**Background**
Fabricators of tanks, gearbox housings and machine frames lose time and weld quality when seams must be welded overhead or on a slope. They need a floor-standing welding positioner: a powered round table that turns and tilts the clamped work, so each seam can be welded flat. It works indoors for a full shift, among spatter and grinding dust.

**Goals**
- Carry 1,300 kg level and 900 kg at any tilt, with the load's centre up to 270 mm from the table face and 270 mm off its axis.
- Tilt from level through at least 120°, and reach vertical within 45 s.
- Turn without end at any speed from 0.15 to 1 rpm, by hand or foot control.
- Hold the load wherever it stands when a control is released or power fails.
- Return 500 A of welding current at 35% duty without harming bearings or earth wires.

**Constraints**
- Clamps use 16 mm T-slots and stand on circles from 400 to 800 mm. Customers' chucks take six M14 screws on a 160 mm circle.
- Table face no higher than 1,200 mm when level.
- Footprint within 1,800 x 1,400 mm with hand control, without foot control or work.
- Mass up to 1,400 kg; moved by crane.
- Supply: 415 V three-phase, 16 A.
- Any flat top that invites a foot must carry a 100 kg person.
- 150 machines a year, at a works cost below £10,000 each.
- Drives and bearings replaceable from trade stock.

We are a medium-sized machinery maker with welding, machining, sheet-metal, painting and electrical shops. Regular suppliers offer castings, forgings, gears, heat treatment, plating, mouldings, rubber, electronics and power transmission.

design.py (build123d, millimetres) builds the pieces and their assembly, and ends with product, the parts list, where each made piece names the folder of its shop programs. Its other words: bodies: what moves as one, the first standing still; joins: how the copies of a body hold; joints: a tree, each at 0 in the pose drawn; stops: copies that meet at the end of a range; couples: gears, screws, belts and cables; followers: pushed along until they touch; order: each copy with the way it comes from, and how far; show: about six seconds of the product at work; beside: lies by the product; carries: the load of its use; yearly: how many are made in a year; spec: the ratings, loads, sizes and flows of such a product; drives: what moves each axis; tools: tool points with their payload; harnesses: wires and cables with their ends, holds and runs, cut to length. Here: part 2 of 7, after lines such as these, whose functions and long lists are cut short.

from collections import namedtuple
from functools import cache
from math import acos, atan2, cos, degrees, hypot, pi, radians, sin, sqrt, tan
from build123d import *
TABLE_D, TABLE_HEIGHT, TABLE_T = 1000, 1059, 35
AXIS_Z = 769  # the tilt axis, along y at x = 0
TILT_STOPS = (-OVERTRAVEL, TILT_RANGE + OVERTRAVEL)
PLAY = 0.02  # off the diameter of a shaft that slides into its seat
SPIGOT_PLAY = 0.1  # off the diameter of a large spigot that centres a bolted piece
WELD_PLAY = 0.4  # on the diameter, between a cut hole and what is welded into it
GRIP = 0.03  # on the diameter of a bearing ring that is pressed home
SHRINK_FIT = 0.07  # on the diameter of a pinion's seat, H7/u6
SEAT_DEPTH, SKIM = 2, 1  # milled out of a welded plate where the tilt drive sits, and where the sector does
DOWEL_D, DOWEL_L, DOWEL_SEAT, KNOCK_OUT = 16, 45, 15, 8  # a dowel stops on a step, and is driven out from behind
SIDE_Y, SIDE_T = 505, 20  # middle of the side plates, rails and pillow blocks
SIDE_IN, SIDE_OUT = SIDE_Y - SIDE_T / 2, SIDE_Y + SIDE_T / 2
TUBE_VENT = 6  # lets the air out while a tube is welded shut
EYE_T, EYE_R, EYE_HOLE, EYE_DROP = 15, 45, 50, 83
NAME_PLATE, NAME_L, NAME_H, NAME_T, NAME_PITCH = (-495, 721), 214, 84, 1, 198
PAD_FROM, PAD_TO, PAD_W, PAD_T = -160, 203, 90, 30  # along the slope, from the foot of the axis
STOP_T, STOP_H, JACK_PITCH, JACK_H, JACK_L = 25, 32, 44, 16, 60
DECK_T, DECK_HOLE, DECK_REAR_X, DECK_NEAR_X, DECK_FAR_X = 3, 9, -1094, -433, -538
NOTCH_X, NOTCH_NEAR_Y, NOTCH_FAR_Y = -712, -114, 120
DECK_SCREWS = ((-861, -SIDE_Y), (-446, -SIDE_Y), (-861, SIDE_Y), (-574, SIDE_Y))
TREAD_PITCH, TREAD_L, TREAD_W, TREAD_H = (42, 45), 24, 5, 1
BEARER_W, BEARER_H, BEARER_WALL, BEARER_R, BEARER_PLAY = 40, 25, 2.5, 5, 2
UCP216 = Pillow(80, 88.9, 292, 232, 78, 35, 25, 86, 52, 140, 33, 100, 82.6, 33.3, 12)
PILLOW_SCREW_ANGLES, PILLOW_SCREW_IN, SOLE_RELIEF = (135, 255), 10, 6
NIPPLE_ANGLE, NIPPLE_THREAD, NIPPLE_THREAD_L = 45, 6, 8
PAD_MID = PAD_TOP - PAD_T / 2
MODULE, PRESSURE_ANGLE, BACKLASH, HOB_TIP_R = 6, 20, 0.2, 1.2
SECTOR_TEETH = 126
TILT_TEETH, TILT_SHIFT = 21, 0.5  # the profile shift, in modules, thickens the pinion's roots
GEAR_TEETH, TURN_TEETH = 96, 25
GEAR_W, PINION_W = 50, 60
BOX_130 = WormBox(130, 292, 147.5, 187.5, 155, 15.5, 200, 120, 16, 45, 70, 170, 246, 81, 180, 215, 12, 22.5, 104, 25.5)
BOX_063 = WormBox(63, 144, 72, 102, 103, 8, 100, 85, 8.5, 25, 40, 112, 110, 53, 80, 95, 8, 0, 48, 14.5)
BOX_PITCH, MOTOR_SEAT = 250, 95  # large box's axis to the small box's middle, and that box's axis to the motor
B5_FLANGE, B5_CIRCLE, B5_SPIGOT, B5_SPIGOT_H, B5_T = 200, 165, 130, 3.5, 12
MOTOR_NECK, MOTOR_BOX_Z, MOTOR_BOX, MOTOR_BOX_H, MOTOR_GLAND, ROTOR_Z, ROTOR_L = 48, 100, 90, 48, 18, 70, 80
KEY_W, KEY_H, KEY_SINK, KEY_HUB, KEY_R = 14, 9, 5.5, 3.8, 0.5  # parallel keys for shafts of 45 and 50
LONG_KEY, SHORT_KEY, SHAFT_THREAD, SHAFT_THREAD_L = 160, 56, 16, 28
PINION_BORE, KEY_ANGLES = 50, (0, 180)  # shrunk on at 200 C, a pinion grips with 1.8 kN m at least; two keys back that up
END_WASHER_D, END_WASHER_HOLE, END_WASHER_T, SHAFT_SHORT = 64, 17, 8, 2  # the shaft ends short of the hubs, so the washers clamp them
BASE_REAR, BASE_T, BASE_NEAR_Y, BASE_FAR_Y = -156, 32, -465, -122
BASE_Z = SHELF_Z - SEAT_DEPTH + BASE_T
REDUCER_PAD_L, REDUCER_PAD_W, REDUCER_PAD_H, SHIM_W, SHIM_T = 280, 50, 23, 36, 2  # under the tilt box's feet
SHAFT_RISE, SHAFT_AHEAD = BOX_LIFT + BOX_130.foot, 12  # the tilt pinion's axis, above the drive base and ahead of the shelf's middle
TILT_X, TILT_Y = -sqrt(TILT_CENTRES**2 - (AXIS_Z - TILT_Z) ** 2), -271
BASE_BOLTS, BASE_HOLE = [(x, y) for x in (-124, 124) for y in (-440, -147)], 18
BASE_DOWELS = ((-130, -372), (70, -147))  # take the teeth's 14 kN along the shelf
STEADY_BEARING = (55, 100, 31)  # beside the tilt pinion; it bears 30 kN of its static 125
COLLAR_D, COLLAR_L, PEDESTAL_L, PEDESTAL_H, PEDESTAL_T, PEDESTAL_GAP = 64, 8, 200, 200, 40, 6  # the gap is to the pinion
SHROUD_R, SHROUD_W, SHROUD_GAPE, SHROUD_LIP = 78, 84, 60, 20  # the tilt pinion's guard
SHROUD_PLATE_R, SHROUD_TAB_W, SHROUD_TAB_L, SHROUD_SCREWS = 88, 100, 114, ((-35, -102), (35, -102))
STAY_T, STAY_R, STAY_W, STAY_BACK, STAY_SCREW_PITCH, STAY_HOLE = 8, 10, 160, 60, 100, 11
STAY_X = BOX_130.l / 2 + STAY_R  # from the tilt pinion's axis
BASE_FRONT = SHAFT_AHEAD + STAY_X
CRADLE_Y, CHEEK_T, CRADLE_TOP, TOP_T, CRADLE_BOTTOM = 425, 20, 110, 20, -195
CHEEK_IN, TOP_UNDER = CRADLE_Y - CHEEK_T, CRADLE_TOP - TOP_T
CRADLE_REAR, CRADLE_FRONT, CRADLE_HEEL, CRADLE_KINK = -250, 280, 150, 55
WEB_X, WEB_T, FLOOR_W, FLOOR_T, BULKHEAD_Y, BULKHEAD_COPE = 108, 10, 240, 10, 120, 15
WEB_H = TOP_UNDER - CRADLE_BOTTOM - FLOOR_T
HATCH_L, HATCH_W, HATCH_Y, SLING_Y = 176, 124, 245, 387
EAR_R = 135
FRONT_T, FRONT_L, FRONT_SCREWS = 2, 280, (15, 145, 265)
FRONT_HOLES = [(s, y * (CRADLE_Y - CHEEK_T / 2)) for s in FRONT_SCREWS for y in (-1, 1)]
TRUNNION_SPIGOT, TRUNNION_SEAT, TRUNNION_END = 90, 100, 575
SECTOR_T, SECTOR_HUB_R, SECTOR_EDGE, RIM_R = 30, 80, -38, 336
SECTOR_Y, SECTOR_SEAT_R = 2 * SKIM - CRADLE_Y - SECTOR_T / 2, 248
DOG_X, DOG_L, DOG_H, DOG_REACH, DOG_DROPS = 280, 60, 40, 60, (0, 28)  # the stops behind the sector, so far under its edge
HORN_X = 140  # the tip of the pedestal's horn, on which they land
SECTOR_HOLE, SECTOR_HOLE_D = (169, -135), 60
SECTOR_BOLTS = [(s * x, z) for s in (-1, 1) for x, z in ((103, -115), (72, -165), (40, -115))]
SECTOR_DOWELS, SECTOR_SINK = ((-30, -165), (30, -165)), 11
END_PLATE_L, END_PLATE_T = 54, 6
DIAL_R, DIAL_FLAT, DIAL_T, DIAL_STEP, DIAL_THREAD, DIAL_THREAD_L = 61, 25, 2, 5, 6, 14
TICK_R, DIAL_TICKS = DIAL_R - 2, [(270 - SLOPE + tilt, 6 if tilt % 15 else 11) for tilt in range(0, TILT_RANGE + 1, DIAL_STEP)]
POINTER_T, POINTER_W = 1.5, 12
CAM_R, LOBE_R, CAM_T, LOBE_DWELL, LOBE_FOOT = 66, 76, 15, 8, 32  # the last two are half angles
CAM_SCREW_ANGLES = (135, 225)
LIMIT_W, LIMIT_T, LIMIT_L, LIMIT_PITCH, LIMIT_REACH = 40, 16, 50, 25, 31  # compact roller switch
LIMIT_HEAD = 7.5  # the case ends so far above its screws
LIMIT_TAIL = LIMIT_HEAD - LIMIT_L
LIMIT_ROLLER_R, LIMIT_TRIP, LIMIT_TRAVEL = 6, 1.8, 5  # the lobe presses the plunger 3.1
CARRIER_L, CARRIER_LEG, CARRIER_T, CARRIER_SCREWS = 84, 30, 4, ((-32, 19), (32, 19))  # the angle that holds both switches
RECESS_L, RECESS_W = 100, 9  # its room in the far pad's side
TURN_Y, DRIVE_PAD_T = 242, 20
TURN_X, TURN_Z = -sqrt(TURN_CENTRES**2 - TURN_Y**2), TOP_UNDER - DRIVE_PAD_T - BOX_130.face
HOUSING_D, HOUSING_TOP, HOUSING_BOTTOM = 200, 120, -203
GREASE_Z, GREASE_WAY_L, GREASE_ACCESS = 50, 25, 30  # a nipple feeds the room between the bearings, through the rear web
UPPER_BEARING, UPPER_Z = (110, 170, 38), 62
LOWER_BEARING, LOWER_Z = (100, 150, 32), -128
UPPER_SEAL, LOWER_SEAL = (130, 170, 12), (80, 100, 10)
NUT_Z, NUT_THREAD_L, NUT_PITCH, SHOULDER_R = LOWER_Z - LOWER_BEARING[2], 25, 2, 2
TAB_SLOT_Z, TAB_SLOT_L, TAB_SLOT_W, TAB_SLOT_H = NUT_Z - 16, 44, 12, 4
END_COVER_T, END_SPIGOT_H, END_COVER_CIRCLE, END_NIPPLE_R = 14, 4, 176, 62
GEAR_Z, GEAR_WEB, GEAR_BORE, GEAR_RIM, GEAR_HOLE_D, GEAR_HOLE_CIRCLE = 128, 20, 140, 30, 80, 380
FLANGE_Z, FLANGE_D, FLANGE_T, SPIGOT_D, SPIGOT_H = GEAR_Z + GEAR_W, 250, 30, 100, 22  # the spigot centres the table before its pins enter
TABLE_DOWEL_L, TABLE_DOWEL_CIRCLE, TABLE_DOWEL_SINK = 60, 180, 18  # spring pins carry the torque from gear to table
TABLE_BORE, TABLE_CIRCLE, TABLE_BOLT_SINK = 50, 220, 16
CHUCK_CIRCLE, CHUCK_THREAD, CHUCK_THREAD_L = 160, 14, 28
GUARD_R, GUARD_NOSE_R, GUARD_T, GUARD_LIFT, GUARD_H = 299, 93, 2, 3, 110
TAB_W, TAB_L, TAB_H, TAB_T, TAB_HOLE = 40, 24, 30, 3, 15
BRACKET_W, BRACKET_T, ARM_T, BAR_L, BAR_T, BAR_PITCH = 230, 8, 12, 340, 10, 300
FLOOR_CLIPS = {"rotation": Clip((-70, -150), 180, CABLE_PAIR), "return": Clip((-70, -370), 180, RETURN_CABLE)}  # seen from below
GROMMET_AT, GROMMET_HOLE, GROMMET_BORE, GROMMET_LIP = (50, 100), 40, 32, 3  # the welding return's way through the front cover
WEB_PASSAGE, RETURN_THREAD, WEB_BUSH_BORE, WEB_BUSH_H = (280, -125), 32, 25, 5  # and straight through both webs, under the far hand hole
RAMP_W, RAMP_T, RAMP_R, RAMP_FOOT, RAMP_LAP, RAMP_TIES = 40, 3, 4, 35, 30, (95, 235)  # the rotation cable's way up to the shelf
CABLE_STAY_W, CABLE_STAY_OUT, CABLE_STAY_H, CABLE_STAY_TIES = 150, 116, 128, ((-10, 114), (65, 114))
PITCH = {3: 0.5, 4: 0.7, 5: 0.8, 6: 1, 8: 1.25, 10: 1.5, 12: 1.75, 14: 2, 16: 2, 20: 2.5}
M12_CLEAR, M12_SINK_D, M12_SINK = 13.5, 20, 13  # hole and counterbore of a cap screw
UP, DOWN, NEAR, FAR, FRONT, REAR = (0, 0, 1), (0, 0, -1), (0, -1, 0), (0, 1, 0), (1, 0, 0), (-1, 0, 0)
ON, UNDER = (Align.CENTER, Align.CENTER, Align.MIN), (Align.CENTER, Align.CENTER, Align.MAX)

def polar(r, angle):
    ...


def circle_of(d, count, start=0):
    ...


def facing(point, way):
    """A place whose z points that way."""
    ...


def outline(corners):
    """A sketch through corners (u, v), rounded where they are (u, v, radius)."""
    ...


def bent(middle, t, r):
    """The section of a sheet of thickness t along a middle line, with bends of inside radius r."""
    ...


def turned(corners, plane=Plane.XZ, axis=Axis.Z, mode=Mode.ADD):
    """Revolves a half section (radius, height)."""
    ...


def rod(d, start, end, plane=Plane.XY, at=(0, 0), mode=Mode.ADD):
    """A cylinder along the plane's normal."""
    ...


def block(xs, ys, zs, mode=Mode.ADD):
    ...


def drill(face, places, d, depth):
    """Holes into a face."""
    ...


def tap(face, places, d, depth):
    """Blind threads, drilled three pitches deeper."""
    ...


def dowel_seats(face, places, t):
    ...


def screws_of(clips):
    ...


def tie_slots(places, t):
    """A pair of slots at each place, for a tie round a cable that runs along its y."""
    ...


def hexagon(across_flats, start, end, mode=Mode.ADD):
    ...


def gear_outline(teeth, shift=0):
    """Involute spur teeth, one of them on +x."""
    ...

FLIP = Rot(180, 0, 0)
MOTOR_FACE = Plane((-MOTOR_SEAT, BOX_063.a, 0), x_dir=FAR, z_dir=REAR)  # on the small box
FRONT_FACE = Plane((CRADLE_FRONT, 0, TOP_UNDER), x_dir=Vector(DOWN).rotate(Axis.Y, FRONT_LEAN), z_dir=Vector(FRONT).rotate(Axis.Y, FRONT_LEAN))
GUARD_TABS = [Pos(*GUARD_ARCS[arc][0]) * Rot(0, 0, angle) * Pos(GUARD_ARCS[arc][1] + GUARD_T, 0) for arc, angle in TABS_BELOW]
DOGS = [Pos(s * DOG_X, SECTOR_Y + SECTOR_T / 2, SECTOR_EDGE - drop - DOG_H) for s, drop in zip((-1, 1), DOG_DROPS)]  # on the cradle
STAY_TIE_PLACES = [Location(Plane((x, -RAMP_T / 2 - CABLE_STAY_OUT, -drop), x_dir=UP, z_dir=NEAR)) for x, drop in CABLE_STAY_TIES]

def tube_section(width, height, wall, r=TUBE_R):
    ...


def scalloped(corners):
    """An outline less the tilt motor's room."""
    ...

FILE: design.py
def make_lifting_eye():
    """Its root is on x = 0, its hole on y = 0."""
    lean = 2 * degrees(atan2(EYE_R, EYE_DROP))
    with BuildPart() as eye:
        with BuildSketch():
            touch = Vector(EYE_R, 0) + Vector(polar(EYE_R, -lean))
            with BuildLine():
                Polyline((EYE_R, EYE_R), (0, EYE_R), (0, -EYE_DROP), touch)
                ThreePointArc(touch, (2 * EYE_R, 0), (EYE_R, EYE_R))
            make_face()
            with Locations((EYE_R, 0)):
                Circle(EYE_HOLE / 2, mode=Mode.SUBTRACT)
        extrude(amount=EYE_T / 2, both=True)
    return eye.part


def bearing_pad():
    """What both seats of a UCP216 have."""
    block((PAD_FROM, PAD_TO), (-PAD_W / 2, PAD_W / 2), (-PAD_T, 0))
    drill(Plane.XY, [(s * UCP216.pitch / 2, 0) for s in (-1, 1)], 20, PAD_T)


def make_near_bearing_pad():
    """Tapped for the pointer."""
    with BuildPart() as pad:
        bearing_pad()
        tap(Plane.XZ.offset(PAD_W / 2), [(0, -PAD_T / 2)], 5, 12)
    return pad.part


def make_far_bearing_pad():
    """Recessed and tapped for the limit switches' carrier"""
    with BuildPart() as pad:
        bearing_pad()
        block((-RECESS_L / 2, RECESS_L / 2), (-PAD_W / 2, RECESS_W - PAD_W / 2), (-PAD_T, 0), Mode.SUBTRACT)
        tap(Plane.YX.offset(PAD_T), [(y - PAD_W / 2, x) for x, y in CARRIER_SCREWS], 6, 12)
    return pad.part


def make_pad_stop():
    with BuildPart() as stop:
        block((-STOP_T, 0), (-PAD_W / 2, PAD_W / 2), (0, STOP_H))
        drill(Plane.YZ, [(s * JACK_PITCH / 2, JACK_H) for s in (-1, 1)], 12, STOP_T)
    return stop.part


def deck_outline():
    return [(DECK_REAR_X, -SIDE_OUT, 15), (DECK_NEAR_X, -SIDE_OUT, 10), (DECK_NEAR_X, NOTCH_NEAR_Y, 20), (NOTCH_X, NOTCH_NEAR_Y, 20),
            (NOTCH_X, NOTCH_FAR_Y, 20), (DECK_FAR_X, NOTCH_FAR_Y, 20), (DECK_FAR_X, SIDE_OUT, 10), (DECK_REAR_X, SIDE_OUT, 15)]


def tread_places():
    """(x, y, angle) of the tread's lentils: rows that lean left and right in turn, clear of edges and screws."""
    edge, places = 16, []
    for row in range(1, int(4 * SIDE_OUT / TREAD_PITCH[1]) + 1):
        y = row * TREAD_PITCH[1] / 2 - SIDE_OUT
        end = DECK_NEAR_X if y < NOTCH_NEAR_Y - edge else DECK_FAR_X if y > NOTCH_FAR_Y + edge else NOTCH_X
        first = DECK_REAR_X + edge + row % 2 * TREAD_PITCH[0] // 2
        places += [(x, y, -45 if row % 2 else 45) for x in range(first, int(end - edge), TREAD_PITCH[0])]
    return [p for p in places if all(hypot(p[0] - x, p[1] - y) > TREAD_L for x, y in DECK_SCREWS)]


def make_deck_cover():
    """Tread plate; the rotation motor rises through its notch."""
    with BuildPart() as lentil:
        with BuildSketch():
            SlotOverall(TREAD_L, TREAD_W)
        extrude(amount=TREAD_H, taper=45)
    with BuildPart() as plate:
        extrude(outline(deck_outline()), DECK_T)
        drill(Plane.XY.offset(DECK_T), DECK_SCREWS, DECK_HOLE, DECK_T)
    sole, *crown = lentil.faces().sort_by(Axis.Z)
    under, *skin, top = plate.faces().sort_by(Axis.Z)
    for z, face in ((0, under), (DECK_T, top)):  # both faces of the sheet follow the pattern
        places = [Pos(x, y, z) * Rot(0, 0, angle) for x, y, angle in tread_places()]
        skin.append(Face(face.outer_wire(), [*face.inner_wires(), *(place * sole.outer_wire() for place in places)]))
        skin += [place * slope for place in places for slope in crown]
    return Part([Solid(Shell(skin))])


def make_deck_tube(length):
    """It runs along x from the origin, under z = 0"""
    with BuildPart() as tube:
        extrude(Plane.YZ * Pos(0, -BEARER_H / 2) * tube_section(BEARER_W, BEARER_H, BEARER_WALL, BEARER_R), length)
        drill(Plane.YX.offset(BEARER_H), [(0, length / 2)], TUBE_VENT, BEARER_WALL)
    return tube.part


def make_name_plate():
    with BuildPart() as plate:
        with BuildSketch():
            Ellipse(NAME_L / 2, NAME_H / 2)
            with GridLocations(NAME_PITCH, 0, 2, 1):
                Circle(3.4 / 2, mode=Mode.SUBTRACT)
        extrude(amount=NAME_T)
    return plate.part


# ================================================================ bought drive units
def worm_case(box, fin_l):
    """A worm box's housing: output along z, worm along x above it, input toward -x."""
    half, side, core, barrel = box.l / 2, box.w / 2, 0.28 * box.w, 3.4 * box.worm
    pad_l, pad_w, bolts = 0.2 * (box.foot + box.top), 1.75 * box.wall, circle_of(box.circle, 8, box.first)
    pads = [(y, s * (side - pad_w / 2)) for y in (pad_l / 2 - box.foot, box.top - pad_l / 2) for s in (-1, 1)]
    block((3 - half, half - 3), (-box.foot, box.top), (-side, side))
    with Locations(*[(0, y, z) for y, z in pads]):  # the feet stand proud of both ends, and are cored
        Box(box.l, pad_l, pad_w)
        with GridLocations(box.l, 0.3 * pad_l, 2, 3):
            Box(6, 0.22 * pad_l, pad_w / 2, mode=Mode.SUBTRACT)
    with Locations(*[(0, pad_l / 2 - box.foot, k * core / 3) for k in range(-3, 4)]):  # ribs under the wheel
        Box(box.l - 2, pad_l, 3)
    for s in (-1, 1):
        block((box.wall - half, half - box.wall), (box.wall - box.foot, box.top - box.wall), (s * core, s * side), Mode.SUBTRACT)
        for across in (-1, 1):
            block((s * box.along / 10, s * (box.along / 2 - 2 * box.hole)), (box.top - 4, box.top), (across * 6, across * (side - 8)), Mode.SUBTRACT)
    with Locations(*[(0, y) for y in range(int(box.top - 2 * box.wall), box.circle // 2, -int(box.wall + 2))]):
        Box(fin_l, 3, box.w - 8)  # cooling fins beside the worm
    Cylinder(box.circle / 2 + 3, 2 * box.face)
    with Locations(*bolts):  # the side flanges' lugs
        Cylinder((box.flange - box.circle) / 2, 2 * box.face)
    rod(box.spigot, -box.hub_l / 2, box.hub_l / 2)
    rod(barrel, -half, half - 1, Plane.YZ, (box.a, 0))
    rod(barrel + 10, half - 3, half + 2, Plane.YZ, (box.a, 0))  # the worm's end cap, in a ring with four lugs
    for y, z in circle_of(barrel + 16, 4, 45):
        rod(11, half - 3, half + 2, Plane.YZ, (box.a + y, z))
        drill(Plane.YZ.offset(half + 2), [(box.a + y, z)], 5, 5)
    drill(Plane.YZ.offset(half + 2), [(box.a, 0)], barrel + 2, 2)
    for face in (Plane.ZX.offset(box.top), Plane.XZ.rotated((0, 90, 0)).offset(box.foot)):
        drill(face, [(u * box.across / 2, v * box.along / 2) for u in (-1, 1) for v in (-1, 1)], box.hole, box.wall)
    rod(16, half - 3, half + 3, Plane.YZ, (box.a / 4, core / 2))  # oil plug
    drill(Plane.YZ.offset(half + 3), [(box.a / 4, core / 2)], 7, 4)
    rod(2 * box.wheel + 4, 6 - core, core - 6, mode=Mode.SUBTRACT)
    rod(box.hub + 0.1, -box.hub_l / 2, box.hub_l / 2, mode=Mode.SUBTRACT)
    for face in (Plane.XY, Plane.YX):
        drill(face.offset(box.hub_l / 2), [(0, 0)], box.spigot - 14, 3)  # the seal lies sunk
        drill(face.offset(box.face), bolts, box.thread, 2 * box.thread)


def make_large_case():
    """Worm box 130, with the adapter that carries the small box."""
    box, worm_axis = BOX_130, (BOX_130.a, 0)
    seat = BOX_063.face - BOX_PITCH
    with BuildPart() as case:
        worm_case(box, box.along - 44)
        rod(84, seat, -box.l / 2, Plane.YZ, worm_axis)
        rod(BOX_063.flange, -box.l / 2 - 12, 3 - box.l / 2, Plane.YZ, worm_axis)
        rod(BOX_063.flange, seat, seat + 12, Plane.YZ, worm_axis)
        rod(BOX_063.spigot, seat, seat + 4, Plane.YZ, worm_axis, Mode.SUBTRACT)
        rod(BOX_063.hub + 0.1, seat, box.l / 2 - 10, Plane.YZ, worm_axis, Mode.SUBTRACT)
        rod(2 * box.worm + 4, -box.l / 4, box.l / 4, Plane.YZ, worm_axis, Mode.SUBTRACT)
    return case.part


def make_small_case():
    """Worm box 063 with an IEC 80/90 B5 input."""
    box, worm_axis = BOX_063, (BOX_063.a, 0)
    with BuildPart() as case:
        worm_case(box, box.l - box.wall)
        rod(74, -MOTOR_SEAT, 3 - box.l / 2, Plane.YZ, worm_axis)
        rod(B5_FLANGE, -B5_T, 0, MOTOR_FACE)
        drill(MOTOR_FACE, [(0, 0)], B5_SPIGOT, B5_SPIGOT_H + 0.5)
        drill(MOTOR_FACE, circle_of(B5_CIRCLE, 4, 45), 10, B5_T)
        drill(MOTOR_FACE, [(0, 0)], box.hub + 0.1, 58)
        drill(MOTOR_FACE, [(0, 0)], 2 * box.worm + 0.1, MOTOR_SEAT + box.l / 2 - 10)
    return case.part


def keyway(bore, start, end, angles=(0,)):
    """Bore and keyways of a hub."""
    rod(bore, start, end, mode=Mode.SUBTRACT)
    with BuildSketch(Plane.XY.offset(start)) as slots:
        with Locations(*[Rot(0, 0, angle) for angle in angles]):
            RectangleRounded(bore / 2 + KEY_HUB, KEY_W, KEY_R, align=(Align.MIN, Align.CENTER))
    extrude(slots.sketch, end - start, mode=Mode.SUBTRACT)


def make_output_wheel():
    """The large box's worm wheel on its hollow shaft."""
    with BuildPart() as wheel:
        rod(BOX_130.hub, -BOX_130.hub_l / 2, BOX_130.hub_l / 2)
        rod(2 * BOX_130.wheel, -22, 22)
        rod(BOX_130.hub + 20, -37.3, 37.3)
        keyway(BOX_130.bore, -BOX_130.hub_l / 2, BOX_130.hub_l / 2)
    return wheel.part


def make_middle_shaft(clutch=False):
    """The small box's wheel on the large box's worm: keyed, or gripped between the friction cones of a slip clutch."""
    end = BOX_063.hub_l / 2
    with BuildPart() as shaft:
        rod(BOX_063.hub, 10.1 - BOX_PITCH - BOX_130.l / 2, end)
        rod(2 * BOX_063.wheel, -12, 12)
        rod(2 * BOX_130.worm, -BOX_PITCH - 60, 60 - BOX_PITCH)
        rod(BOX_063.spigot - 16, end - 2.8, end - 1)  # seal shield
        if clutch:  # two disc springs, and the slotted nut that sets them
            rod(BOX_063.hub, end, end + 20)
            turned([(0, end + 1), (31, end + 1), (31, end + 3), (22, end + 4.5), (31, end + 6), (31, end + 8), (29, end + 8), (29, end + 17), (0, end + 17)])
            with Locations((0, 0, end + 8)):
                with PolarLocations(29, 4):
                    Box(5, 6, 9, align=ON, mode=Mode.SUBTRACT)
        else:  # end washer and screw
            rod(32, end, end + 3)
            rod(13, end + 3, end + 9)
            hexagon(6, end + 5, end + 9, Mode.SUBTRACT)
    return shaft.part


def make_input_worm(motor):
    """The small box's worm, bored for the motor's shaft."""
    with BuildPart() as worm:
        rod(BOX_063.hub, -57.9, -5)
        rod(2 * BOX_063.worm, 10.1 - MOTOR_SEAT - BOX_063.l / 2, -5)
        rod(motor.shaft, -motor.shaft_l, 0, mode=Mode.SUBTRACT)
        block((0, motor.key_top + 0.3), (-motor.key / 2, motor.key / 2), (-motor.shaft_l, 0), Mode.SUBTRACT)
    return worm.part


def make_motor(motor):
    """IEC B5 motor: the flange's seat on z = 0, the body above it, the terminal box toward +x."""
    r, half = motor.d / 2, MOTOR_BOX / 2
    with BuildPart() as case:
        turned([(0, -B5_SPIGOT_H), (B5_SPIGOT / 2, -B5_SPIGOT_H), (B5_SPIGOT / 2, 0), (B5_FLANGE / 2, 0), (B5_FLANGE / 2, B5_T), (55, B5_T),
                (55, MOTOR_NECK), (r - 14, MOTOR_NECK), (r - 14, motor.l - motor.cowl), (r, motor.l - motor.cowl), (r, motor.l, 18), (0, motor.l)])
        with BuildSketch(Plane.XY.offset(MOTOR_NECK)):
            with PolarLocations(r - 9, 24):
                Rectangle(14, 3)
        extrude(amount=motor.l - motor.cowl - MOTOR_NECK)
        with BuildSketch(Plane.YZ.offset(r - 30)):
            with Locations((0, MOTOR_BOX_Z)):
                RectangleRounded(MOTOR_BOX, MOTOR_BOX, 8)
        extrude(amount=30 + MOTOR_BOX_H)
        for along in motor.glands:
            rod(21, 0, motor.gland_side * (half + MOTOR_GLAND), Plane.ZX, (MOTOR_BOX_Z + along, r + MOTOR_BOX_H / 2))
        with Locations((0, 0, motor.l)):  # air inlet
            with GridLocations(12, 0, 7, 1):
                Box(6, r, 3, align=UNDER, mode=Mode.SUBTRACT)
        rod(motor.shaft + 6.1, -B5_SPIGOT_H, ROTOR_Z + ROTOR_L + 31, mode=Mode.SUBTRACT)
        rod(motor.rotor + 0.6, ROTOR_Z - 0.1, ROTOR_Z + ROTOR_L + 0.1, mode=Mode.SUBTRACT)
        drill(Plane.XY.offset(B5_T), circle_of(B5_CIRCLE, 4, 45), 12, B5_T)
    return case.part


def make_motor_shaft(motor):
    with BuildPart() as shaft:
        rod(motor.shaft, -motor.shaft_l, 0)
        rod(motor.shaft + 6, 0, ROTOR_Z + ROTOR_L + 30)
        rod(motor.rotor, ROTOR_Z, ROTOR_Z + ROTOR_L)
        block((0, motor.key_top), (-motor.key / 2, motor.key / 2), (3 - motor.shaft_l, -6))
    return shaft.part


def make_pillow_housing(p):
    """The shaft along z, the sole toward -y."""
    waist, shoulder, flank = 0.18 * p.l, p.foot - p.h, p.pitch / 2 - p.slot + 3
    x, y = polar(p.r, degrees(atan2(shoulder, flank) + acos(p.r / hypot(flank, shoulder))))  # where the flanks touch the crown
    with BuildPart() as arch:
        with BuildSketch():
            with BuildLine():
                Polyline((-x, y), (-flank, shoulder), (-flank, -p.h), (flank, -p.h), (flank, shoulder), (x, y))
                ThreePointArc((x, y), (0, p.r), (-x, y))
            make_face()
        extrude(amount=p.ring_w / 2 - 2.5, both=True)
        fillet([edge for side in arch.faces().filter_by(Axis.Z) for edge in side.edges().sort_by(Axis.Y)[1:]], 4)
    with BuildPart() as housing:
        with BuildSketch(Plane.ZX.offset(-p.h)):
            RectangleRounded(p.w, p.l, 10)
        extrude(amount=p.foot - 4)
        fillet(housing.edges().group_by(Axis.Y)[-1], 4)
        with BuildSketch(Plane.ZX.offset(-p.h)):  # bolt bosses
            with GridLocations(0, p.pitch, 1, 2):
                RectangleRounded(p.w - 22, p.l - p.pitch - 10, 10)
        extrude(amount=p.foot)
        block((-waist, waist), (-p.h, shoulder), (-p.w, p.w), Mode.SUBTRACT)
        add(arch.part)
        turned([(0, -p.ring_w / 2), (p.od / 2 + 7, -p.ring_w / 2, 2), (p.od / 2 + 7, p.ring_w / 2, 2), (0, p.ring_w / 2)])
        block((-waist, waist), (-p.h, SOLE_RELIEF - p.h), (-p.w, p.w), Mode.SUBTRACT)
        rod(sqrt(p.od**2 - (p.outer_w + 2) ** 2), -p.w, p.w, mode=Mode.SUBTRACT)
        Sphere(p.od / 2, mode=Mode.SUBTRACT)  # self-aligning seat
        with BuildSketch(Plane.ZX.offset(-p.h)):
            with GridLocations(0, p.pitch, 1, 2):
                SlotOverall(p.slot + 8, p.slot, rotation=90)
        extrude(amount=p.foot, mode=Mode.SUBTRACT)
        nipple_seat = Plane((*polar(p.r, NIPPLE_ANGLE), 0), z_dir=(*polar(1, NIPPLE_ANGLE), 0))
        rod(14, -4, 0, nipple_seat)
        drill(nipple_seat, [(0, 0)], NIPPLE_THREAD, NIPPLE_THREAD_L)
    return housing.part


def make_pillow_outer_ring(p):
    """Spherical outside."""
    race = (p.od + p.collar) / 2
    with BuildPart() as ring:
        Sphere(p.od / 2)
        Cylinder(p.od, p.outer_w, mode=Mode.INTERSECT)
        Cylinder(race / 2 - 1, p.outer_w, mode=Mode.SUBTRACT)
        Cylinder(race / 2 + 0.05, p.outer_w / 2 + 0.1, mode=Mode.SUBTRACT)  # raceway
    return ring.part


def make_pillow_seal(p):
    """A dished shield with a lip, in the outer ring's +z side."""
    lip, rim, face = p.collar / 2 + 0.05, (p.od + p.collar) / 4 - 1, p.outer_w / 2
    with BuildPart() as seal:
        turned([(lip, face - 3), (rim, face - 3), (rim, face - 1), (rim - 1.5, face - 1), (rim - 2, face + 3, 1), (lip, face + 3)])
    return seal.part


def pillow_screws(p):
    """The mouths of the inner ring's two set screws."""
    return [facing((*polar(p.collar / 2, angle), p.inner_w - p.short - PILLOW_SCREW_IN * p.bore / 80), (*polar(1, angle), 0)) for angle in PILLOW_SCREW_ANGLES]


def make_pillow_inner_ring(p):
    with BuildPart() as ring:
        turned([(p.bore / 2, -p.short), (p.collar / 2, -p.short), (p.collar / 2, p.inner_w - p.short, 1), (p.bore / 2, p.inner_w - p.short)])
        rod((p.od + p.collar) / 2, -p.outer_w / 4, p.outer_w / 4)  # the row of balls
        rod(p.bore, -p.short, p.inner_w, mode=Mode.SUBTRACT)
        for mouth in pillow_screws(p):
            drill(Plane(mouth), [(0, 0)], p.screw, p.collar / 4)
    return ring.part


def make_steady_inner_ring():
    """Inner ring, rollers and seals of a spherical roller bearing"""
    bore, outside, width = STEADY_BEARING
    with BuildPart() as ring:
        Sphere(outside / 2 - 5)
        Cylinder(outside, width, mode=Mode.INTERSECT)
        Cylinder(bore / 2, width, mode=Mode.SUBTRACT)
        chamfer(ring.edges().filter_by(GeomType.CIRCLE).sort_by(SortBy.RADIUS)[:2], 1.5)
    return ring.part


def make_steady_outer_ring():
    _, outside, width = STEADY_BEARING
    with BuildPart() as ring:
        Cylinder(outside / 2, width)
        chamfer(ring.edges().filter_by(GeomType.CIRCLE), 1.5)
        Sphere(outside / 2 - 4.95, mode=Mode.SUBTRACT)
    return ring.part


def make_grease_nipple():
    with BuildPart() as nipple:
        turned([(0, -6), (3, -6), (3, 8), (2.2, 10), (3.3, 12.5, 1), (2, 15), (0, 15)])
        hexagon(11, 0, 6)
    return nipple.part


# ================================================================ made drive pieces
TILT_PINION_FROM = TILT_Y - SECTOR_Y - PINION_W / 2  # from the middle of each large box
TURN_PINION_FROM = GEAR_Z + (GEAR_W - PINION_W) / 2 - TURN_Z
STEADY_TO = TILT_PINION_FROM - COLLAR_L
STEADY_FROM = STEADY_TO - STEADY_BEARING[2]
SHORT_KEY_AT = PINION_W - SHORT_KEY / 2
OPEN_SEAT_AT, OPEN_SEAT_L = SHORT_KEY_AT + KEY_W / 2, SHORT_KEY + KEY_W  # its seat runs out of the shaft's end, where the washer keeps it in


def pinion_shaft(middle, pinion_from):
    """Keyed shaft 45 in the box's hollow shaft, and the pinion's seat; middle is the half section between them"""
    r, seat, hub = (BOX_130.bore - PLAY) / 2, (PINION_BORE + SHRINK_FIT) / 2, BOX_130.hub_l / 2
    start, end = SHAFT_SHORT - hub, pinion_from + PINION_W - SHAFT_SHORT
    with BuildPart() as shaft:
        turned([(0, start), (r - 1, start), (r, start + 1), (r, hub), *middle, (seat, pinion_from), (seat, end - 2), (seat - 1, end), (0, end)])
        with BuildSketch(Plane.YZ.offset(BOX_130.bore / 2 - KEY_SINK)):
            SlotOverall(LONG_KEY, KEY_W, rotation=90)
        with BuildSketch(*[Rot(0, 0, angle) * Location(Plane.YZ.offset(PINION_BORE / 2 - KEY_SINK)) for angle in KEY_ANGLES]):
            with Locations((0, pinion_from + OPEN_SEAT_AT)):
                SlotOverall(OPEN_SEAT_L, KEY_W, rotation=90)
        extrude(amount=KEY_H, mode=Mode.SUBTRACT)
        tap(Plane.XY.offset(end), [(0, 0)], SHAFT_THREAD, SHAFT_THREAD_L)
        tap(Plane.YX.offset(-start), [(0, 0)], SHAFT_THREAD, SHAFT_THREAD_L)
    return shaft.part


def make_tilt_shaft():
    """The steady bearing is pressed against one side of its collar, the pinion shrunk against the other."""
    neck, journal, collar = STEADY_BEARING[0] / 2 - 0.5, (STEADY_BEARING[0] + GRIP) / 2, COLLAR_D / 2
    return pinion_shaft([(neck, BOX_130.hub_l / 2), (neck, STEADY_FROM - 3), (journal, STEADY_FROM), (journal, STEADY_TO),
                         (collar, STEADY_TO), (collar, TILT_PINION_FROM)], TILT_PINION_FROM)


def make_rotation_shaft():
    collar = PINION_BORE / 2 + 4
    return pinion_shaft([(collar, BOX_130.hub_l / 2), (collar, TURN_PINION_FROM)], TURN_PINION_FROM)


def pinion(teeth, shift=0):
    with BuildPart() as gear:  # keyed hub 50
        extrude(gear_outline(teeth, shift), PINION_W, dir=UP)
        keyway(PINION_BORE, 0, PINION_W, KEY_ANGLES)
    return gear.part


def make_tilt_pinion():
    return pinion(TILT_TEETH, TILT_SHIFT)


def make_rotation_pinion():
    return pinion(TURN_TEETH)


def make_end_washer():
    with BuildPart() as washer:
        rod(END_WASHER_D, 0, END_WASHER_T)
        drill(Plane.XY.offset(END_WASHER_T), [(0, 0)], END_WASHER_HOLE, END_WASHER_T)
    return washer.part


FOOT_HOLES = [(s * BOX_130.along / 2, 0) for s in (-1, 1)]
BOX_FEET, TAP_RUN_OUT = [(SHAFT_AHEAD + x, TILT_Y + s * BOX_130.across / 2) for x, _ in FOOT_HOLES for s in (-1, 1)], 15


def base_outline(front=BASE_FRONT):
    return scalloped([(BASE_REAR, BASE_NEAR_Y), (front, BASE_NEAR_Y), (front, BASE_FAR_Y), (BASE_REAR, BASE_FAR_Y)])


def make_drive_base():
    """Its top is on z = 0, over the shelf's middle."""
    with BuildPart() as base:
        extrude(base_outline(), -BASE_T)
        drill(Plane.XY, BASE_BOLTS, BASE_HOLE, BASE_T)
        drill(Plane.XY, BASE_DOWELS, DOWEL_D, BASE_T)
        drill(Plane.XY, BOX_FEET, TAP_RUN_OUT, BASE_T)
        tap(Plane.YZ.offset(BASE_FRONT), [(TILT_Y + s * STAY_SCREW_PITCH / 2, -BASE_T / 2) for s in (-1, 1)], 10, 20)
    return base.part


def make_reducer_pad():
    """Welded on the drive base, and faced in one setting with the pedestal's bore"""
    with BuildPart() as pad:
        Box(REDUCER_PAD_L, REDUCER_PAD_W, REDUCER_PAD_H, align=UNDER)
        drill(Plane.XY, FOOT_HOLES, 14, REDUCER_PAD_H)
    return pad.part


def make_reducer_shim():
    """Ground to suit its reducer, so that the tilt shaft slides freely through hollow shaft and pedestal"""
    with BuildPart() as shim:
        with BuildSketch():
            RectangleRounded(REDUCER_PAD_L, SHIM_W, 3)
        extrude(amount=-SHIM_T)
        drill(Plane.XY, FOOT_HOLES, BOX_130.hole, SHIM_T)
    return shim.part


def horn_point(end, x):
    """The point of the pedestal at that x on which a dog lands: end 0 past level, end 1 past full tilt."""
    face = Plane(Pos(-TILT_X, 0, AXIS_Z - BASE_Z) * Rot(0, TILT_STOPS[end], 0) * DOGS[end])
    return x, face.origin.Z + (x - face.origin.X) * face.x_dir.Z / face.x_dir.X


def pedestal_side():
    half = PEDESTAL_L / 2
    return outline([(-half, 0), (half, 0), (*horn_point(1, half), 15), horn_point(1, HORN_X), horn_point(0, HORN_X), (*horn_point(0, 0), 60), (-half, PEDESTAL_H, 60)])


def make_pedestal():
    """Houses the steady bearing, whose outer ring floats in the bore; its horn stops the tilt at both ends"""
    with BuildPart() as pedestal:
        extrude(Plane.XZ * pedestal_side(), -PEDESTAL_T)
        drill(Plane.XZ, [(0, SHAFT_RISE)], STEADY_BEARING[1] + PLAY, PEDESTAL_T)
        tap(Plane.XZ, [(x, SHAFT_RISE + z) for x, z in SHROUD_SCREWS], 6, 12)
    return pedestal.part

def make_pinion_guard():
    """A band rolled round the tilt pinion; its lips, toward +x, shut both nips of the mesh"""
    lip = Vector(polar(SHROUD_LIP, SHROUD_GAPE - 90))
    sides = [(Vector(polar(r, SHROUD_GAPE)), r) for r in (SHROUD_R, SHROUD_R + GUARD_T)]
    with BuildPart() as guard:
        with BuildSketch():
            with BuildLine():
                end = Polyline(sides[0][0], sides[0][0] + lip, sides[1][0] + lip, sides[1][0])
                mirror(end, Plane.XZ)
                for start, r in sides:
                    ThreePointArc(start, (-r, 0), (start.X, -start.Y))
            make_face()
        extrude(amount=SHROUD_W)
    return guard.part


def make_pinion_guard_plate():
    """Shuts the band behind the pinion, and is screwed to the pedestal"""
    with BuildPart() as plate:
        with BuildSketch():
            Circle(SHROUD_PLATE_R)
            RectangleRounded(SHROUD_TAB_W, SHROUD_TAB_L, 8, align=(Align.CENTER, Align.MAX))
        extrude(amount=GUARD_T)
        drill(Plane.XY.offset(GUARD_T), [(0, 0)], STEADY_BEARING[1] + 4, GUARD_T)
        drill(Plane.XY.offset(GUARD_T), SHROUD_SCREWS, 6.6, GUARD_T)
    return plate.part


def make_reducer_stay():
    """Ties the top of the tilt box to the drive base; its origin is on the box's output axis."""
    leg, top, foot = STAY_X + STAY_T / 2, BOX_130.top + STAY_T / 2, -SHAFT_RISE - BASE_T
    with BuildPart() as stay:
        extrude(Plane.XZ * bent([(STAY_BACK, top), (leg, top), (leg, foot + 1)], STAY_T, STAY_R), STAY_W / 2, both=True)
        drill(Plane.XY.offset(BOX_130.top + STAY_T), [(BOX_130.along / 2, s * BOX_130.across / 2) for s in (-1, 1)], 14, STAY_T)
        drill(Plane.YZ.offset(STAY_X + STAY_T), [(s * STAY_SCREW_PITCH / 2, foot + BASE_T / 2) for s in (-1, 1)], STAY_HOLE, STAY_T)
    return stay.part


CABLE_STAY_BOLTS = [polar(BOX_130.circle / 2, -90 + s * BOX_130.first) for s in (-1, 1)]


def make_cable_stay():
    """Hangs from the rotation box's free flange, whose face is z = 0, and carries the motor's cable"""
    middle = [(-CABLE_STAY_OUT, -CABLE_STAY_H), (-CABLE_STAY_OUT, -RAMP_T / 2), (10 - BOX_130.spigot / 2, -RAMP_T / 2)]
    with BuildPart() as stay:
        extrude(Plane.YZ * bent(middle, RAMP_T, RAMP_R), CABLE_STAY_W / 2, both=True)
        drill(Plane.XY, [(0, 0)], BOX_130.spigot + 4, RAMP_T)
        drill(Plane.XY, CABLE_STAY_BOLTS, M12_CLEAR, RAMP_T)
        tie_slots(STAY_TIE_PLACES, RAMP_T)
    return stay.part


# ================================================================ cradle
FLANGE_BOLTS = circle_of(BOX_130.circle, 8, BOX_130.first)[:6]  # the last two would lie under the table gear, out of a key's reach
DRIVE_BOLTS = [(TURN_X + x, TURN_Y + y) for x, y in FLANGE_BOLTS]


def make_cradle_top():
    """Its upper face is on z = 0; the ear carries the rotation drive."""
    with BuildPart() as top:
        with BuildSketch():
            add(outline([(CRADLE_REAR, -CRADLE_Y), (CRADLE_FRONT, -CRADLE_Y), (CRADLE_FRONT, CRADLE_Y), (CRADLE_REAR, CRADLE_Y)]))
            with Locations((TURN_X, TURN_Y)):
                Circle(EAR_R)
                Circle(35, mode=Mode.SUBTRACT)
            Circle((HOUSING_D + WELD_PLAY) / 2, mode=Mode.SUBTRACT)
            with GridLocations(0, 2 * HATCH_Y, 1, 2):
                RectangleRounded(HATCH_L, HATCH_W, 15, mode=Mode.SUBTRACT)
        extrude(amount=-TOP_T)
        drill(Plane.XY, [(0, -SLING_Y), (0, SLING_Y)], 20, TOP_T)  # for eye bolts
        drill(Plane.XY, DRIVE_BOLTS, M12_CLEAR, TOP_T)
        drill(Plane.XY, DRIVE_BOLTS, M12_SINK_D, M12_SINK)
        tap(Plane.XY, [tuple((tab * Pos(TAB_HOLE, 0)).position) for tab in GUARD_TABS], 6, 12)
        tap(Plane.YZ.offset(CRADLE_FRONT), [(s * BAR_PITCH / 2, -TOP_T / 2) for s in (-1, 1)], 8, 20)
    return top.part


def cheek():
    """What both cheeks have; they stand about y = 0."""
    shape = [(CRADLE_REAR, TOP_UNDER), (CRADLE_REAR, CRADLE_KINK), (-CRADLE_HEEL, CRADLE_BOTTOM), (CRADLE_HEEL, CRADLE_BOTTOM), (CRADLE_FRONT, TOP_UNDER)]
    extrude(Plane.XZ * outline(shape), CHEEK_T / 2, both=True)
    rod(TRUNNION_SPIGOT, -CHEEK_T, CHEEK_T, Plane.XZ, mode=Mode.SUBTRACT)
    tap(FRONT_FACE, [(s, 0) for s in FRONT_SCREWS], 6, 14)


def make_near_cheek():
    """Its outside is skimmed square to the trunnions, as the sector's seat."""
    seat = Plane.XZ.offset(CHEEK_T / 2 - SKIM)
    with BuildPart() as plate:
        cheek()
        with BuildSketch(seat):
            Circle(RIM_R)
            Circle((TRUNNION_SEAT - SPIGOT_PLAY) / 2, mode=Mode.SUBTRACT)
        extrude(amount=SKIM, mode=Mode.SUBTRACT)
        drill(seat, SECTOR_BOLTS, 12, CHEEK_T)
        dowel_seats(seat, SECTOR_DOWELS, CHEEK_T)
    return plate.part


def make_far_cheek():
    with BuildPart() as plate:
        cheek()
    return plate.part


def make_cradle_web():
    """Front and rear alike, so each has the thread for the welding return, and the grease gun's hole"""
    with BuildPart() as web:
        Box(WEB_T, 2 * CHEEK_IN, WEB_H, align=UNDER)
        drill(Plane.YZ.offset(WEB_T / 2), [(WEB_PASSAGE[0], WEB_PASSAGE[1] - TOP_UNDER)], RETURN_THREAD, WEB_T)
        drill(Plane.YZ.offset(WEB_T / 2), [(0, GREASE_Z - TOP_UNDER)], GREASE_ACCESS, WEB_T)
    return web.part


def make_cradle_bulkhead():
    """Braces the box beside the bearing tube; its corners clear the seams"""
    with BuildPart() as bulkhead:
        Box(2 * WEB_X - WEB_T, WEB_T, WEB_H, align=UNDER)
        chamfer(bulkhead.edges().filter_by(Axis.Y), BULKHEAD_COPE)
    return bulkhead.part


def make_cradle_floor():
    with BuildPart() as floor:
        Box(FLOOR_W, 2 * CHEEK_IN, FLOOR_T, align=ON)
        rod(HOUSING_D + WELD_PLAY, 0, FLOOR_T, mode=Mode.SUBTRACT)
        drill(FLIP, screws_of(FLOOR_CLIPS), 6, FLOOR_T)
    return floor.part


def make_bearing_tube():
    """Housing seats of a 32022 above and a 32020 below"""
    outside, upper, lower = HOUSING_D / 2, (UPPER_BEARING[1] - GRIP) / 2, (LOWER_BEARING[1] - GRIP) / 2
    with BuildPart() as tube:
        turned([(lower + 1, HOUSING_BOTTOM), (outside, HOUSING_BOTTOM), (outside, HOUSING_TOP), (upper + 1, HOUSING_TOP), (upper, HOUSING_TOP - 2), (upper, UPPER_Z),
                (upper - 7, UPPER_Z), (upper - 7, LOWER_Z + 20), (lower - 6, LOWER_Z + 12), (lower - 6, LOWER_Z), (lower, LOWER_Z), (lower, HOUSING_BOTTOM + 2)])
        tap(Plane.YX.offset(-HOUSING_BOTTOM), circle_of(END_COVER_CIRCLE, 6, 30), 8, 16)
        drill(Plane.ZY.offset(outside), [(GREASE_Z, 0)], NIPPLE_THREAD, NIPPLE_THREAD_L)
        drill(Plane.ZY.offset(outside), [(GREASE_Z, 0)], NIPPLE_THREAD - PITCH[NIPPLE_THREAD], GREASE_WAY_L)
    return tube.part


def make_trunnion():
    """Its shoulder on z = 0 bears on the cheek; seats for the sector or the cams, then for the UCP216."""
    spigot, seat, journal = (TRUNNION_SPIGOT - WELD_PLAY) / 2, (TRUNNION_SEAT - SPIGOT_PLAY) / 2, (UCP216.bore - PLAY) / 2
    step, end = SIDE_Y - UCP216.short - CRADLE_Y, TRUNNION_END - CRADLE_Y
    with BuildPart() as trunnion:
        turned([(0, -CHEEK_T - 15), (spigot, -CHEEK_T - 15), (spigot, 0), (seat, 0), (seat, step - 1), (seat - 1, step), (journal, step),
                (journal, end - 2), (journal - 2, end), (0, end)])
        tap(Plane.XY.offset(end), [(0, 0)], DIAL_THREAD, DIAL_THREAD_L)
    return trunnion.part


def make_drive_pad():
    """Takes the side flange and spigot of the worm box 130"""
    with BuildPart() as pad:
        rod(BOX_130.flange + 4, -DRIVE_PAD_T, 0)
        drill(Plane.XY, [(0, 0)], BOX_130.spigot, DRIVE_PAD_T)
        drill(Plane.XY, FLANGE_BOLTS, M12_CLEAR, DRIVE_PAD_T)
    return pad.part


def make_front_cover():
    with BuildPart() as cover:
        block((2, FRONT_L), (2 * SKIM - CRADLE_Y, CRADLE_Y - 2 * SKIM), (0, FRONT_T))
        drill(Plane.XY.offset(FRONT_T), FRONT_HOLES, 6.6, FRONT_T)
        drill(Plane.XY.offset(FRONT_T), [GROMMET_AT], GROMMET_HOLE, FRONT_T)
    return cover.part


def make_sector_web():
    end, hub = sqrt(RIM_R**2 - SECTOR_EDGE**2), SECTOR_HUB_R
    face = Plane.XY.offset(SECTOR_T / 2)
    with BuildPart() as web:
        with BuildSketch() as shape:
            with BuildLine():
                ThreePointArc((-end, SECTOR_EDGE), (0, -RIM_R), (end, SECTOR_EDGE))
                ThreePointArc((-hub, 0), (0, hub), (hub, 0))
                for s in (-1, 1):
                    FilletPolyline((s * end, SECTOR_EDGE), (s * hub, SECTOR_EDGE), (s * hub, 0), radius=25)
            make_face()
        extrude(amount=SECTOR_T / 2, both=True)
        drill(Plane.YX.offset(SECTOR_T / 2), [(0, 0)], 2 * SECTOR_SEAT_R, SKIM)  # its seat on the cheek
        drill(face, [(0, 0)], TRUNNION_SEAT, SECTOR_T)
        drill(face, [(s * SECTOR_HOLE[0], SECTOR_HOLE[1]) for s in (-1, 1)], SECTOR_HOLE_D, SECTOR_T)  # for a sling
        drill(face, SECTOR_BOLTS, M12_CLEAR, SECTOR_T)
        drill(face, SECTOR_BOLTS, M12_SINK_D, SECTOR_SINK)
        drill(face, SECTOR_DOWELS, DOWEL_D, SECTOR_T)
    return web.part


def make_sector_rim():
    with BuildPart() as rim:
        with BuildSketch():
            add(gear_outline(SECTOR_TEETH))
            Circle(RIM_R, mode=Mode.SUBTRACT)
            with Locations((0, SECTOR_EDGE)):
                Rectangle(TABLE_D, TABLE_D, align=(Align.CENTER, Align.MIN), mode=Mode.SUBTRACT)
        extrude(amount=GEAR_W / 2, both=True)
    return rim.part


def make_sector_end_plate():
    """Covers the rim's cut end."""
    with BuildPart() as plate:
        Box(END_PLATE_L, GEAR_W, END_PLATE_T, align=ON)
    return plate.part


def make_stop_dog():
    """Welded to the sector's back; its underside, z = 0, bears up to 66 kN on the pedestal's horn: 42 from the drive while the reducer's clutch slips,
    22 from a full load and 2 from table and cradle. Its strength has still to be worked out"""
    with BuildPart() as dog:
        block((-DOG_L / 2, DOG_L / 2), (0, DOG_REACH), (0, DOG_H))
    return dog.part


def make_dial():
    with BuildPart() as dial:
        with BuildSketch() as shape:
            Circle(DIAL_R)
            with Locations((0, DIAL_FLAT)):
                Rectangle(2 * DIAL_R, DIAL_R, align=(Align.CENTER, Align.MIN), mode=Mode.SUBTRACT)
            Rectangle(2 * DIAL_R, DIAL_FLAT, align=(Align.CENTER, Align.MIN))
            fillet(shape.vertices().group_by(Axis.Y)[-1], 6)
            Circle(6.6 / 2, mode=Mode.SUBTRACT)
        extrude(amount=DIAL_T)
        with BuildSketch(Plane.XY.offset(DIAL_T)):  # ticks, a long one each 15 degrees
            for angle, length in DIAL_TICKS:
                with PolarLocations(TICK_R, 1, angle):
                    Rectangle(length, 0.5, align=(Align.MAX, Align.CENTER))
        extrude(amount=-0.3, mode=Mode.SUBTRACT)
    return dial.part


def make_pointer():
    """Screwed to the pad's side; it steps out to lie over the dial's rim."""
    rise = TRUNNION_END + DIAL_T + 1 - SIDE_Y - PAD_W / 2 + POINTER_T / 2
    tip, half = -PAD_MID - DIAL_R + 6, POINTER_W / 2
    with BuildPart() as pointer:
        extrude(Plane.XZ * bent([(-8, POINTER_T / 2), (13, POINTER_T / 2), (13, rise), (tip, rise)], POINTER_T, POINTER_T), half, both=True)
        plan = outline([(-8, -half, 3), (22, -half), (tip, -0.75), (tip, 0.75), (22, half), (-8, half, 3)])
        extrude(plan, 2 * rise, mode=Mode.INTERSECT)
        drill(Plane.XY.offset(POINTER_T), [(0, 0)], 5.5, POINTER_T)
    return pointer.part


CAM_SCREWS = [facing((*polar(CAM_R, angle), 0), (*polar(1, angle), 0)) for angle in CAM_SCREW_ANGLES]


def make_limit_cam():
    """Its lobe lies on +x, its two set screws opposite"""
    with BuildPart() as cam:
        with BuildSketch():
            with BuildLine():
                ThreePointArc(polar(CAM_R, LOBE_FOOT), (-CAM_R, 0), polar(CAM_R, -LOBE_FOOT))
                ThreePointArc(polar(LOBE_R, -LOBE_DWELL), (LOBE_R, 0), polar(LOBE_R, LOBE_DWELL))
                for s in (-1, 1):
                    Line(polar(CAM_R, s * LOBE_FOOT), polar(LOBE_R, s * LOBE_DWELL))
            make_face()
            Circle(TRUNNION_SEAT / 2, mode=Mode.SUBTRACT)
        extrude(amount=CAM_T / 2, both=True)
        for mouth in CAM_SCREWS:
            drill(mouth, [(0, 0)], 6, CAM_R / 2)
    return cam.part


def trip_angle():
    """From the lobe's middle to the place on its ramp where the switch opens."""
    ramp = Vector(polar(CAM_R, LOBE_FOOT)) - Vector(polar(LOBE_R, LOBE_DWELL))
    normal, roller = degrees(atan2(-ramp.X, ramp.Y)), LIMIT_ROLLER_R + LIMIT_TRIP - PAD_MID - LIMIT_REACH
    return normal - degrees(acos((LOBE_R * cos(radians(normal - LOBE_DWELL)) + LIMIT_ROLLER_R) / roller))


def make_switch_carrier():
    """Two screws under the far pad free it, and it comes out downward with both limit switches"""
    leg, t = CARRIER_LEG, CARRIER_T
    with BuildPart() as carrier:
        extrude(Plane.YZ * outline([(0, 0), (leg, 0), (leg, t), (t, t), (t, leg), (0, leg)]), CARRIER_L / 2, both=True)
        drill(Plane.XY.offset(t), CARRIER_SCREWS, 6.6, t)
        drill(Plane.XZ, [(s * LIMIT_PITCH / 2, t + PAD_T / 2) for s in (-1, 1)], 4, t)
    return carrier.part


def make_limit_switch():
    """Its mounting holes lie along y at z = 0, its plunger points to +z"""
    with BuildPart() as switch:
        block((-LIMIT_W / 2, LIMIT_W / 2), (-LIMIT_T / 2, LIMIT_T / 2), (LIMIT_TAIL, LIMIT_HEAD))
        fillet(switch.edges().filter_by(Axis.Y), 3)
        rod(14, LIMIT_HEAD, 14)
        rod(10.1, -LIMIT_TRAVEL, 14, mode=Mode.SUBTRACT)
        drill(Plane.XZ.offset(LIMIT_T / 2), [(s * LIMIT_PITCH / 2, 0) for s in (-1, 1)], 4.3, LIMIT_T)
        drill(Plane.XZ.offset(LIMIT_T / 2), [(s * LIMIT_PITCH / 2, 0) for s in (-1, 1)], 8.5, 4)
    return switch.part


def make_limit_plunger():
    with BuildPart() as plunger:
        rod(10, 0, LIMIT_REACH - LIMIT_ROLLER_R)
        rod(2 * LIMIT_ROLLER_R, -2.5, 2.5, Plane.XZ, (0, LIMIT_REACH - LIMIT_ROLLER_R))
    return plunger.part


# ================================================================ spindle and table
TABLE_DOWELS = circle_of(TABLE_DOWEL_CIRCLE, 2, 22.5 / 2)  # midway between two bolts
PUSH_OFF_HOLES = circle_of(CHUCK_CIRCLE, 2, 60)  # two chuck threads are drilled through: screws on push rods jack the table off its pins


def make_spindle():
    """Hollow; shaft seats of a 32022 and a 32020, and a KM20 thread with its relief"""
    top, bore, track = FLANGE_Z + FLANGE_T, TABLE_BORE / 2, UPPER_SEAL[0] / 2
    upper, lower, spigot, gear = (UPPER_BEARING[0] + GRIP) / 2, LOWER_BEARING[0] / 2, (SPIGOT_D - SPIGOT_PLAY) / 2, (GEAR_BORE - SPIGOT_PLAY) / 2
    shoulder, tail, end, nose = UPPER_Z + UPPER_BEARING[2], LOWER_SEAL[0] / 2, HOUSING_BOTTOM - END_COVER_T - 3, NUT_Z - NUT_THREAD_L
    with BuildPart() as spindle:
        turned([(bore, end), (tail - 1, end), (tail, end + 3), (tail, nose, SHOULDER_R), (lower - 2, nose), (lower, nose + 2),
                (lower, NUT_Z - 1), (lower - 1.5, NUT_Z - 1), (lower - 1.5, NUT_Z + 2), (lower, NUT_Z + 4), (lower, LOWER_Z + 5),
                (upper - 2, LOWER_Z + 15), (upper - 2, UPPER_Z - 5), (upper, UPPER_Z), (upper, shoulder, SHOULDER_R), (track - 1, shoulder),
                (track, shoulder + 3), (track, FLANGE_Z - GEAR_WEB - 5), (gear, FLANGE_Z - GEAR_WEB), (gear, FLANGE_Z, SHOULDER_R),
                (FLANGE_D / 2 - 1, FLANGE_Z), (FLANGE_D / 2, FLANGE_Z + 1), (FLANGE_D / 2, top - 1), (FLANGE_D / 2 - 1, top),
                (spigot, top), (spigot, top + SPIGOT_H - 1), (spigot - 1, top + SPIGOT_H), (bore, top + SPIGOT_H)])
        drill(Plane.XY.offset(top), circle_of(TABLE_CIRCLE, 8), 12, FLANGE_T)
        drill(Plane.XY.offset(top), circle_of(TABLE_CIRCLE, 8, 22.5), M12_CLEAR, FLANGE_T)
        drill(Plane.XY.offset(top), circle_of(TABLE_CIRCLE, 8, 22.5), M12_SINK_D, M12_SINK)
        drill(Plane.XY.offset(top), TABLE_DOWELS, DOWEL_D, FLANGE_T)
        with BuildSketch(Plane.YZ.offset(lower - TAB_SLOT_H)):  # slot for the tab washer
            with Locations((0, TAB_SLOT_Z)):
                SlotOverall(TAB_SLOT_L, TAB_SLOT_W, rotation=90)
        extrude(amount=TAB_SLOT_H, mode=Mode.SUBTRACT)
    return spindle.part


def make_table_gear():
    with BuildPart() as gear:
        extrude(gear_outline(GEAR_TEETH), GEAR_W, dir=UP)
        rim, bore, lead_in = MODULE * GEAR_TEETH / 2 - GEAR_RIM, GEAR_BORE / 2, SHOULDER_R + 0.5
        turned([(0, 0), (rim, 0), (rim, GEAR_W - GEAR_WEB, 6), (bore, GEAR_W - GEAR_WEB), (bore, GEAR_W - lead_in), (bore + lead_in, GEAR_W), (0, GEAR_W)], mode=Mode.SUBTRACT)
        drill(Plane.XY.offset(GEAR_W), circle_of(TABLE_CIRCLE, 8, 22.5), 12, GEAR_W)
        dowel_seats(Plane.XY.offset(GEAR_W), TABLE_DOWELS, GEAR_WEB)
        drill(Plane.XY.offset(GEAR_W), circle_of(GEAR_HOLE_CIRCLE, 6), GEAR_HOLE_D, GEAR_W)  # lighten it and take a sling
    return gear.part
